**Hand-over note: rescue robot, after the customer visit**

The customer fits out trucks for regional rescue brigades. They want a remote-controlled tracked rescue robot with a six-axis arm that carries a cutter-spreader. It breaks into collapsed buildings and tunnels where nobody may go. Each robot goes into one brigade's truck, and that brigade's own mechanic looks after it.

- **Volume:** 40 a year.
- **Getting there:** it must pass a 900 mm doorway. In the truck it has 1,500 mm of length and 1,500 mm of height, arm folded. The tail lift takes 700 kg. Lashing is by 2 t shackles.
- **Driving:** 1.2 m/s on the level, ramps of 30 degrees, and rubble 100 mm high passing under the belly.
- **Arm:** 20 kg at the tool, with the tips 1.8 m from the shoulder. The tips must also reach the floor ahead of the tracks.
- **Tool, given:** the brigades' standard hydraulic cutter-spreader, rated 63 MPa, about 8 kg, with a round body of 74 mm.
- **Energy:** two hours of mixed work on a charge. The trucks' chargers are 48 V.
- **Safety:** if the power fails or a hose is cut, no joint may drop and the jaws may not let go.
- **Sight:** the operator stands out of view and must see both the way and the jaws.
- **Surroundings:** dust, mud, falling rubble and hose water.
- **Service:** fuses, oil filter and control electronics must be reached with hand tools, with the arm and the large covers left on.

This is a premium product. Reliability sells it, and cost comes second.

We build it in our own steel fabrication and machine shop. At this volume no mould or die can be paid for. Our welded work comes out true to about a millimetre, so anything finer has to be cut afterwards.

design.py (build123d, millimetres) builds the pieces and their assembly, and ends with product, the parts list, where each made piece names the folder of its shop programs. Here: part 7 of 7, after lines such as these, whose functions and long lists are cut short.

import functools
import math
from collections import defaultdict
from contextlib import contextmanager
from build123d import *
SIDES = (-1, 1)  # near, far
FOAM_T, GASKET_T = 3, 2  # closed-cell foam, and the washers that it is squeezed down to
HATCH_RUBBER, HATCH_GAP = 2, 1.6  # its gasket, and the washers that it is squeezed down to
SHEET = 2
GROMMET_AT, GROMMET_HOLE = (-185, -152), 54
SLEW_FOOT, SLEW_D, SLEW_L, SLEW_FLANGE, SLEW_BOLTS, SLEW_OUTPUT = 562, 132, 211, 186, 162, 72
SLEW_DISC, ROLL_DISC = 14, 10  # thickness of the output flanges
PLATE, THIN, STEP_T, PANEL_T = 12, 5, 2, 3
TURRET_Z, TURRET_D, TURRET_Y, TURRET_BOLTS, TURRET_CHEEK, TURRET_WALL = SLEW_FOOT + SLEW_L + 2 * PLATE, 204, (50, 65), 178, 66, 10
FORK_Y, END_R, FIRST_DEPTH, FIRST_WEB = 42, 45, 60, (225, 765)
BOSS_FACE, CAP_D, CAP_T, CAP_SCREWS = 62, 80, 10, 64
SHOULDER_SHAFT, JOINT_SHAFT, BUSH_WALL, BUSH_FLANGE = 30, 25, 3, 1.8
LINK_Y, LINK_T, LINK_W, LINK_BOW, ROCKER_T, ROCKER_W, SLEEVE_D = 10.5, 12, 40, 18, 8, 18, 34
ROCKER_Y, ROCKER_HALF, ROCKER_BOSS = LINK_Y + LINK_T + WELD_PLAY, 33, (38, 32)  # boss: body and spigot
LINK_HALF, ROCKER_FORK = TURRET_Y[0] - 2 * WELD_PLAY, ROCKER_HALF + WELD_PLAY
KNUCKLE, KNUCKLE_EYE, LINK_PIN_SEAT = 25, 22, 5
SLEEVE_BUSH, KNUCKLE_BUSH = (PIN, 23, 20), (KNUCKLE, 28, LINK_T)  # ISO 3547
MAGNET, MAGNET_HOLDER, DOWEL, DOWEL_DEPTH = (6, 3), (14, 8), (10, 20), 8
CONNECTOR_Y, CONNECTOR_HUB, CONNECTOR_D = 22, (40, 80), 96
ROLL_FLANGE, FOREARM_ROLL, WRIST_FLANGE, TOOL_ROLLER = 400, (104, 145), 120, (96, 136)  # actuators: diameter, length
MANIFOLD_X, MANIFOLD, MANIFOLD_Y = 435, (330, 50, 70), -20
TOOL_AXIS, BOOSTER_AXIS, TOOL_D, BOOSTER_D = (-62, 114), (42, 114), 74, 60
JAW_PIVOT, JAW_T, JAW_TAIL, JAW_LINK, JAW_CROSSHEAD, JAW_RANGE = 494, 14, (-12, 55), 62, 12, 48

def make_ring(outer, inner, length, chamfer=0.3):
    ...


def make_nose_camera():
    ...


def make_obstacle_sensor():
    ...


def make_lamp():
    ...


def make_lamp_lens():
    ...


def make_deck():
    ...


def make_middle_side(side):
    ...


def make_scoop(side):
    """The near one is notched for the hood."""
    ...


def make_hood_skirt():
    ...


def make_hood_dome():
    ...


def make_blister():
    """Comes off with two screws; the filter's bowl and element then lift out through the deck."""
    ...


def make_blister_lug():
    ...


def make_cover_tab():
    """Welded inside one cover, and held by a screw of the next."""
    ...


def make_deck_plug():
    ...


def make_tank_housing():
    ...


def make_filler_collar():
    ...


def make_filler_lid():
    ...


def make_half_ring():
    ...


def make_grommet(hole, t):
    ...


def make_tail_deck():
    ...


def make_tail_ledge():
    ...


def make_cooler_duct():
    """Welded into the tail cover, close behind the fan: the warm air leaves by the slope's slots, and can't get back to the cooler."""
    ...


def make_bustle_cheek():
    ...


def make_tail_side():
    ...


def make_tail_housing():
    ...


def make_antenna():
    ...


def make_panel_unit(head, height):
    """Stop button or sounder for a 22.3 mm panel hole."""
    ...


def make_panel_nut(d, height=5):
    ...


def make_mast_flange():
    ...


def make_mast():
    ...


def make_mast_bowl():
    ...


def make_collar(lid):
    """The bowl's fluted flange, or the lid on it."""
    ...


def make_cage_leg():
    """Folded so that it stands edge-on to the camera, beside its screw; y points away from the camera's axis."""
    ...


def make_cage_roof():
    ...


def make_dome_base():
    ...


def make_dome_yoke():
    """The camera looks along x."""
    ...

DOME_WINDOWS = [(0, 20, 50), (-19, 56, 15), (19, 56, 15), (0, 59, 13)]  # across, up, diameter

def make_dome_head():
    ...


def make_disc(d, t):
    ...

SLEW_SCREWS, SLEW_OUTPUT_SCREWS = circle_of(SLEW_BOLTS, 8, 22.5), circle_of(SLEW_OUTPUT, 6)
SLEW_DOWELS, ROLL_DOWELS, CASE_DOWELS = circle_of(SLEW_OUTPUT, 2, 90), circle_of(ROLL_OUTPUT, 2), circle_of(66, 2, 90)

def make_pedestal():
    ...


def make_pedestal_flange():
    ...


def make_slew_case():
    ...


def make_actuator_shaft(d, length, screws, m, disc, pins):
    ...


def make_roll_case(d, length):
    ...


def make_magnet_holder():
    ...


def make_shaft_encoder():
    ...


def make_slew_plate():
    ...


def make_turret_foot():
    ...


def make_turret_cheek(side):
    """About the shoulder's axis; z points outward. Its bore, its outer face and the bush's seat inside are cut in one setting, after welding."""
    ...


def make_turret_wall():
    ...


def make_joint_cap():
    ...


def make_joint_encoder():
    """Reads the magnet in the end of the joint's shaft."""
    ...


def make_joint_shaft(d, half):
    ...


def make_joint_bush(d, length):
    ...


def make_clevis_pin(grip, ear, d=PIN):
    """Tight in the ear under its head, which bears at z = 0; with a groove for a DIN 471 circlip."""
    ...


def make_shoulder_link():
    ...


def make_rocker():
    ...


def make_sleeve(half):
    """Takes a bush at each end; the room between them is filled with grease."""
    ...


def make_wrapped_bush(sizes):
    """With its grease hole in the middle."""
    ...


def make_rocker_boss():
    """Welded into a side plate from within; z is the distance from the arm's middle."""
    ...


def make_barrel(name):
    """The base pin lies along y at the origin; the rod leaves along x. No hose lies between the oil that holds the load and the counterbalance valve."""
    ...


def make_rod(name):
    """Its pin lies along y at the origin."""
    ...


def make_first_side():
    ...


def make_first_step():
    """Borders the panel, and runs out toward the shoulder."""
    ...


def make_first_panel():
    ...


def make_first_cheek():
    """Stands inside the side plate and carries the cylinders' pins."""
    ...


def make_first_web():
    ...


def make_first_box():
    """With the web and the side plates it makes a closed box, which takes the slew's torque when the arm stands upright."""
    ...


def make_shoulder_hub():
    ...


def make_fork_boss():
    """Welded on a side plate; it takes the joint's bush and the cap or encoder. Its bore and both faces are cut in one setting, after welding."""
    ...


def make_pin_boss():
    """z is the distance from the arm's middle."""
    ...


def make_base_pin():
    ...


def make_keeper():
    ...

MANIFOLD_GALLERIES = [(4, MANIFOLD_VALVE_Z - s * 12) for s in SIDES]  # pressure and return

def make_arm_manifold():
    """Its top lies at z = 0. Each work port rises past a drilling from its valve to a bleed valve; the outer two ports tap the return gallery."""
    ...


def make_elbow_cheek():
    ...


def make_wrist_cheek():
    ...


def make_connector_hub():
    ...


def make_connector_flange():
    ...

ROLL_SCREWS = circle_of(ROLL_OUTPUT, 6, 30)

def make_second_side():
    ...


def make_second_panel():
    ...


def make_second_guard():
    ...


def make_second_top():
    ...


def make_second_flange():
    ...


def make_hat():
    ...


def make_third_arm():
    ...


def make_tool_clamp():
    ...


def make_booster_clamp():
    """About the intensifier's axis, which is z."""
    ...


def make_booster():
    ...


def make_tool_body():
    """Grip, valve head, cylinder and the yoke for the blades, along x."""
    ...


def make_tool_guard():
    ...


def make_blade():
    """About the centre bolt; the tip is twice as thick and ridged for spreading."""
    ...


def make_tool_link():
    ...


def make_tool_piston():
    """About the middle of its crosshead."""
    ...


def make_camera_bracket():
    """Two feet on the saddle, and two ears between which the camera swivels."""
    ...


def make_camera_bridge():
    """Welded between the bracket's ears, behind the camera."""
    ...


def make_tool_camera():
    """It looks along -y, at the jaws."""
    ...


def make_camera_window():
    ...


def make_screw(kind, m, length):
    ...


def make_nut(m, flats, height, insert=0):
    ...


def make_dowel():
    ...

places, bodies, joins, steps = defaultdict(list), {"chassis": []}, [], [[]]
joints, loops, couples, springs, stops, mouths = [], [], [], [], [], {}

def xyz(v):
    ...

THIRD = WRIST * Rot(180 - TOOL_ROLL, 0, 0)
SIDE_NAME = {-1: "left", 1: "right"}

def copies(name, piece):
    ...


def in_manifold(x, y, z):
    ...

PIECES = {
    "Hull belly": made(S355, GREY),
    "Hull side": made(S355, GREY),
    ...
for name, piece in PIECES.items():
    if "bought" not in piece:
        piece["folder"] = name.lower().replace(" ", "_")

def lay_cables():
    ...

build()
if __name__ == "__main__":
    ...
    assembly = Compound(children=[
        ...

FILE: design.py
        *copies("Obstacle sensor", make_obstacle_sensor()),  # Obstacle sensor
        *copies("Nose camera", make_nose_camera()),  # Nose camera
        *copies("Lamp", make_lamp()),  # Lamp
        *copies("Lamp lens", make_lamp_lens()),  # Lamp lens
        *copies("Lamp nut", make_panel_nut(16)),  # Lamp nut
        *copies("Panel nut", make_panel_nut(22)),  # Panel nut
        *copies("Weld nut", make_panel_nut(12, 10)),  # Weld nut
        *copies("Cover nut", make_panel_nut(5, 4)),  # Cover nut
        *copies("Deck", make_deck()),  # Deck
        *copies("Scoop left", make_scoop(-1)),  # Scoop left
        *copies("Middle side left", make_middle_side(-1)),  # Middle side left
        *copies("Scoop right", make_scoop(1)),  # Scoop right
        *copies("Middle side right", make_middle_side(1)),  # Middle side right
        *copies("Hood skirt", make_hood_skirt()),  # Hood skirt
        *copies("Hood dome", make_hood_dome()),  # Hood dome
        *copies("Blister", make_blister()),  # Blister
        *copies("Blister lug", make_blister_lug()),  # Blister lug
        *copies("Cover tab", make_cover_tab()),  # Cover tab
        *copies("Tank housing", make_tank_housing()),  # Tank housing
        *copies("Tail deck", make_tail_deck()),  # Tail deck
        *copies("Tail ledge", make_tail_ledge()),  # Tail ledge
        *copies("Cooler duct", make_cooler_duct()),  # Cooler duct
        *copies("Bustle cheek", make_bustle_cheek()),  # Bustle cheek
        *copies("Tail housing", make_tail_housing()),  # Tail housing
        *copies("Tail side", make_tail_side()),  # Tail side
        *copies("Filler collar", make_filler_collar()),  # Filler collar
        *copies("Filler lid", make_filler_lid()),  # Filler lid
        *copies("Half ring", make_half_ring()),  # Half ring
        *copies("Grommet", make_grommet(GROMMET_HOLE, SHEET)),  # Grommet
        *copies("Deck plug", make_deck_plug()),  # Deck plug
        *copies("Stop button", make_panel_unit(40, 39)),  # Stop button
        *copies("Alarm", make_panel_unit(30, 32)),  # Alarm
        *copies("Antenna", make_antenna()),  # Antenna
        *copies("Mast", make_mast()),  # Mast
        *copies("Mast flange", make_mast_flange()),  # Mast flange
        *copies("Mast bowl", make_mast_bowl()),  # Mast bowl
        *copies("Bowl flange", make_collar(False)),  # Bowl flange
        *copies("Bowl lid", make_collar(True)),  # Bowl lid
        *copies("Cage leg", make_cage_leg()),  # Cage leg
        *copies("Cage roof", make_cage_roof()),  # Cage roof
        *copies("Dome base", make_dome_base()),  # Dome base
        *copies("Dome yoke", make_dome_yoke()),  # Dome yoke
        *copies("Dome head", make_dome_head()),  # Dome head
        *copies("Dome lens", make_disc(DOME_WINDOWS[0][2], 4)),  # Dome lens
        *copies("Dome lamp", make_disc(DOME_WINDOWS[1][2], 4)),  # Dome lamp
        *copies("Pedestal", make_pedestal()),  # Pedestal
        *copies("Pedestal flange", make_pedestal_flange()),  # Pedestal flange
        *copies("Slew case", make_slew_case()),  # Slew case
        *copies("Slew shaft", make_actuator_shaft(SLEW_D, SLEW_L, SLEW_OUTPUT_SCREWS, 10, SLEW_DISC, SLEW_DOWELS)),  # Slew shaft
        *copies("Forearm roll case", make_roll_case(*FOREARM_ROLL)),  # Forearm roll case
        *copies("Forearm roll shaft", make_actuator_shaft(*FOREARM_ROLL, ROLL_SCREWS, 8, ROLL_DISC, ROLL_DOWELS)),  # Forearm roll shaft
        *copies("Tool roll case", make_roll_case(*TOOL_ROLLER)),  # Tool roll case
        *copies("Tool roll shaft", make_actuator_shaft(*TOOL_ROLLER, ROLL_SCREWS, 8, ROLL_DISC, ROLL_DOWELS)),  # Tool roll shaft
        *copies("Shaft encoder", make_shaft_encoder()),  # Shaft encoder
        *copies("Joint encoder", make_joint_encoder()),  # Joint encoder
        *copies("Encoder magnet", make_disc(*MAGNET)),  # Encoder magnet
        *copies("Magnet holder", make_magnet_holder()),  # Magnet holder
        *copies("Dowel", make_dowel()),  # Dowel
        *copies("Slew plate", make_slew_plate()),  # Slew plate
        *copies("Turret foot", make_turret_foot()),  # Turret foot
        *copies("Turret cheek left", make_turret_cheek(-1)),  # Turret cheek left
        *copies("Turret cheek right", make_turret_cheek(1)),  # Turret cheek right
        *copies("Turret wall", make_turret_wall()),  # Turret wall
        *copies("Joint cap", make_joint_cap()),  # Joint cap
        *copies("Shoulder shaft", make_joint_shaft(SHOULDER_SHAFT, TURRET_Y[1])),  # Shoulder shaft
        *copies("Joint shaft", make_joint_shaft(JOINT_SHAFT, BOSS_FACE)),  # Joint shaft
        *copies("Shoulder bush", make_joint_bush(SHOULDER_SHAFT, TURRET_Y[1] - TURRET_Y[0] - 1)),  # Shoulder bush
        *copies("Joint bush", make_joint_bush(JOINT_SHAFT, BOSS_FACE - FORK_Y - 1)),  # Joint bush
        *copies("Rocker pin", make_clevis_pin(2 * (FORK_Y + THIN), FORK_Y + THIN - ROCKER_FORK)),  # Rocker pin
        *copies("Link pin", make_clevis_pin(2 * TURRET_Y[1] - LINK_PIN_SEAT, TURRET_Y[1] - TURRET_Y[0] - LINK_PIN_SEAT)),  # Link pin
        *copies("Knuckle pin", make_clevis_pin(2 * (ROCKER_Y + ROCKER_T), ROCKER_T, KNUCKLE)),  # Knuckle pin
        *copies("Rod pin", make_clevis_pin(2 * (CONNECTOR_Y + PLATE), PLATE)),  # Rod pin
        *copies("Base pin", make_base_pin()),  # Base pin
        *copies("Keeper", make_keeper()),  # Keeper
        *copies("Shoulder link", make_shoulder_link()),  # Shoulder link
        *copies("Rocker", make_rocker()),  # Rocker
        *copies("Shoulder link sleeve", make_sleeve(LINK_HALF)),  # Shoulder link sleeve
        *copies("Rocker sleeve", make_sleeve(ROCKER_HALF)),  # Rocker sleeve
        *copies("Rocker boss", make_rocker_boss()),  # Rocker boss
        *copies("Sleeve bush", make_wrapped_bush(SLEEVE_BUSH)),  # Sleeve bush
        *copies("Knuckle bush", make_wrapped_bush(KNUCKLE_BUSH)),  # Knuckle bush
        *copies("Shoulder barrel", make_barrel("Shoulder")),  # Shoulder barrel
        *copies("Shoulder rod", make_rod("Shoulder")),  # Shoulder rod
        *copies("Elbow barrel", make_barrel("Elbow")),  # Elbow barrel
        *copies("Elbow rod", make_rod("Elbow")),  # Elbow rod
        *copies("Wrist barrel", make_barrel("Wrist")),  # Wrist barrel
        *copies("Wrist rod", make_rod("Wrist")),  # Wrist rod
        *copies("First side", make_first_side()),  # First side
        *copies("First step", make_first_step()),  # First step
        *copies("First panel", make_first_panel()),  # First panel
        *copies("First cheek", make_first_cheek()),  # First cheek
        *copies("First web", make_first_web()),  # First web
        *copies("First box", make_first_box()),  # First box
        *copies("Shoulder hub", make_shoulder_hub()),  # Shoulder hub
        *copies("Fork boss", make_fork_boss()),  # Fork boss
        *copies("Pin boss", make_pin_boss()),  # Pin boss
        *copies("Arm manifold", make_arm_manifold()),  # Arm manifold
        *copies("Elbow cheek", make_elbow_cheek()),  # Elbow cheek
        *copies("Wrist cheek", make_wrist_cheek()),  # Wrist cheek
        *copies("Connector hub", make_connector_hub()),  # Connector hub
        *copies("Connector flange", make_connector_flange()),  # Connector flange
        *copies("Second side", make_second_side()),  # Second side
        *copies("Second panel", make_second_panel()),  # Second panel
        *copies("Second guard", make_second_guard()),  # Second guard
        *copies("Second top", make_second_top()),  # Second top
        *copies("Second flange", make_second_flange()),  # Second flange
        *copies("Hat", make_hat()),  # Hat
        *copies("Third arm", make_third_arm()),  # Third arm
        *copies("Tool clamp", make_tool_clamp()),  # Tool clamp
        *copies("Intensifier clamp", make_booster_clamp()),  # Intensifier clamp
        *copies("Intensifier", make_booster()),  # Intensifier
        *copies("Tool body", make_tool_body()),  # Tool body
        *copies("Tool guard", make_tool_guard()),  # Tool guard
        *copies("Tool piston", make_tool_piston()),  # Tool piston
        *copies("Upper blade", make_blade()),  # Upper blade
        *copies("Upper link", make_tool_link()),  # Upper link
        *copies("Lower blade", make_blade()),  # Lower blade
        *copies("Lower link", make_tool_link()),  # Lower link
        *copies("Camera bridge", make_camera_bridge()),  # Camera bridge
        *copies("Camera bracket", make_camera_bracket()),  # Camera bracket
        *copies("Tool camera", make_tool_camera()),  # Tool camera
        *copies("Camera window", make_camera_window()),  # Camera window
        *copies("Washer M6", make_ring(12, 6.4, HATCH_GAP, 0)),  # Washer M6
        *copies("Washer M10", make_ring(20, 10.5, GASKET_T, 0)),  # Washer M10
        *copies("Lock nut M10", make_nut(10, 16, 8.4, 3)),  # Lock nut M10
        *copies("Lock nut M20", make_nut(20, 30, 18, 6)),  # Lock nut M20
        *copies("Taper plug", make_screw("ISO4026", 10, 8)),  # Taper plug
        *copies("Bolt M5x10", make_screw("ISO4017", 5, 10)),  # Bolt M5x10
        *copies("Small plug", make_screw("ISO4026", 8, 8)),  # Small plug
        *copies("Bolt M5x25", make_screw("ISO4017", 5, 25)),  # Bolt M5x25
        *copies("Bolt M6x16", make_screw("ISO4017", 6, 16)),  # Bolt M6x16
        *copies("Button screw M4x6", make_screw("ISO7380", 4, 6)),  # Button screw M4x6
        *copies("Button screw M4x12", make_screw("ISO7380", 4, 12)),  # Button screw M4x12
        *copies("Button screw M5x8", make_screw("ISO7380", 5, 8)),  # Button screw M5x8
        *copies("Button screw M5x12", make_screw("ISO7380", 5, 12)),  # Button screw M5x12
        *copies("Button screw M10x45", make_screw("ISO7380", 10, 45)),  # Button screw M10x45
        *copies("Countersunk screw M5x16", make_screw("ISO10642", 5, 16)),  # Countersunk screw M5x16
        *copies("Countersunk screw M6x16", make_screw("ISO10642", 6, 16)),  # Countersunk screw M6x16
        *copies("Screw M3x6", make_screw("ISO4762", 3, 6)),  # Screw M3x6
        *copies("Screw M4x8", make_screw("ISO4762", 4, 8)),  # Screw M4x8
        *copies("Screw M4x10", make_screw("ISO4762", 4, 10)),  # Screw M4x10
        *copies("Screw M4x20", make_screw("ISO4762", 4, 20)),  # Screw M4x20
        *copies("Screw M4x25", make_screw("ISO4762", 4, 25)),  # Screw M4x25
        *copies("Screw M4x50", make_screw("ISO4762", 4, 50)),  # Screw M4x50
        *copies("Screw M5x12", make_screw("ISO4762", 5, 12)),  # Screw M5x12
        *copies("Screw M6x8", make_screw("ISO4762", 6, 8)),  # Screw M6x8
        *copies("Screw M6x10", make_screw("ISO4762", 6, 10)),  # Screw M6x10
        *copies("Screw M6x12", make_screw("ISO4762", 6, 12)),  # Screw M6x12
        *copies("Screw M6x16", make_screw("ISO4762", 6, 16)),  # Screw M6x16
        *copies("Screw M6x20", make_screw("ISO4762", 6, 20)),  # Screw M6x20
        *copies("Screw M6x25", make_screw("ISO4762", 6, 25)),  # Screw M6x25
        *copies("Screw M6x30", make_screw("ISO4762", 6, 30)),  # Screw M6x30
        *copies("Screw M8x16", make_screw("ISO4762", 8, 16)),  # Screw M8x16
        *copies("Screw M8x20", make_screw("ISO4762", 8, 20)),  # Screw M8x20
        *copies("Screw M8x25", make_screw("ISO4762", 8, 25)),  # Screw M8x25
        *copies("Screw M8x30", make_screw("ISO4762", 8, 30)),  # Screw M8x30
        *copies("Screw M8x35", make_screw("ISO4762", 8, 35)),  # Screw M8x35
        *copies("Screw M8x55", make_screw("ISO4762", 8, 55)),  # Screw M8x55
        *copies("Screw M10x25", make_screw("ISO4762", 10, 25)),  # Screw M10x25
        *copies("Screw M10x30", make_screw("ISO4762", 10, 30)),  # Screw M10x30
        *copies("Screw M10x45", make_screw("ISO4762", 10, 45)),  # Screw M10x45
        *copies("Set screw M8x10", make_screw("ISO4026", 8, 10)),  # Set screw M8x10
    ])

    product = {
        "name": "Tracked hydraulic rescue robot",
        "yearly": 40,
        "pieces": PIECES,
        "bodies": bodies,
        "joins": joins,
        "joints": joints,
        "loops": loops,
        "couples": couples,
        "springs": springs,
        "stops": stops,
        "bends": [[f"Track-{k}", f"Idler-{2 * k - j}"] for k in (1, 2) for j in (0, 1)],
        "drives": [
            # 9.5 N m x 28 x 0.92; 3,000 rpm / 28 is 1.4 m/s
            *({"joint": f"{SIDE_NAME[s]} track", "by": [f"Track motor-{k}", f"Track rotor-{k}"], "rated": 240, "peak": 480, "speed": 640, "brake": True} for k, s in enumerate(SIDES, 1)),
            {"joint": "pump", "by": ["Pump motor-1", "Pump rotor-1"], "rated": 8, "peak": 16, "speed": 18000, "brake": False},  # the pump takes 7 N m at 160 bar
            # Rated at 160 bar on the shortest lever of the range, peak at the relief valve's 180 bar. The oil drives' brakes are the load-holding valves on their own bodies, the tool's too
            {"joint": "slew", "by": ["Slew case-1", "Slew shaft-1"], "rated": 600, "peak": 675, "speed": 15, "brake": True},
            # Pulls 37 kN on 41 to 90 mm, and pushes 45 kN. Arm and payload ask 1,150 N m at most
            {"joint": "shoulder", "by": ["Shoulder barrel-1", "Shoulder rod-1"], "rated": 1500, "peak": 1700, "speed": 10, "brake": True},
            # Pulls 23.5 kN and pushes 31 kN on 35 to 70 mm, against 500 N m at most
            {"joint": "elbow", "by": ["Elbow barrel-1", "Elbow rod-1"], "rated": 820, "peak": 920, "speed": 12, "brake": True},
            {"joint": "forearm roll", "by": ["Forearm roll case-1", "Forearm roll shaft-1"], "rated": 300, "peak": 335, "speed": 25, "brake": True},
            # Pulls 9.7 kN and pushes 13 kN on 25 to 56 mm, against 190 N m at most
            {"joint": "wrist pitch", "by": ["Wrist barrel-1", "Wrist rod-1"], "rated": 240, "peak": 270, "speed": 20, "brake": True},
            {"joint": "tool roll", "by": ["Tool roll case-1", "Tool roll shaft-1"], "rated": 150, "peak": 168, "speed": 30, "brake": True},
            # Each blade at its full opening; it closes with 5,100 N m
            {"joint": "jaws", "by": ["Tool body-1", "Tool piston-1"], "rated": 2500, "peak": 2600, "speed": 7, "brake": True},
            {"joint": "camera pan", "by": ["Dome base-1", "Dome yoke-1"], "rated": 3, "peak": 5, "speed": 60, "brake": False},
            {"joint": "camera tilt", "by": ["Dome yoke-1", "Dome head-1"], "rated": 2, "peak": 3, "speed": 40, "brake": False},
        ],
        "tools": [{"on": "Tool body-1", "at": xyz((THIRD * Pos(JAW_PIVOT + 165, *TOOL_AXIS)).position), "payload_kg": 20}],
        "cables": lay_cables(),
        "order": steps[0],
        "show": [
            {"move": {"left track": 240, "right track": 240, "camera pan": -29}, "seconds": 1, "steady": True},
            {"move": {"shoulder": 100, "elbow": 75, "wrist pitch": 40, "camera tilt": 20}, "seconds": 2},
            {"move": {"slew": 30, "forearm roll": 25, "tool roll": -70, "jaws": JAW_RANGE, "camera pan": 10}, "seconds": 1.5},
            {"move": {"shoulder": 144, "elbow": 62, "forearm roll": 0, "wrist pitch": 25}, "seconds": 1.5},
            {"move": {"jaws": 0}, "seconds": 1},
        ],
        "spec": {"grams": 520000, "size": [1350, 800, None], "volts": 48, "run_hours": 2,
                 "loads": [{"in": "Arm manifold-1", "bar": 160}, {"in": "Small manifold-1", "bar": 160}],
                 "flows": [{"of": "oil", "bar": 160, "in": in_manifold(20 - MANIFOLD[0] / 2, *MANIFOLD_GALLERIES[0]), "out": in_manifold(MANIFOLD[0] / 2 - 20, *MANIFOLD_GALLERIES[0]), "bore": 4}]},
    }
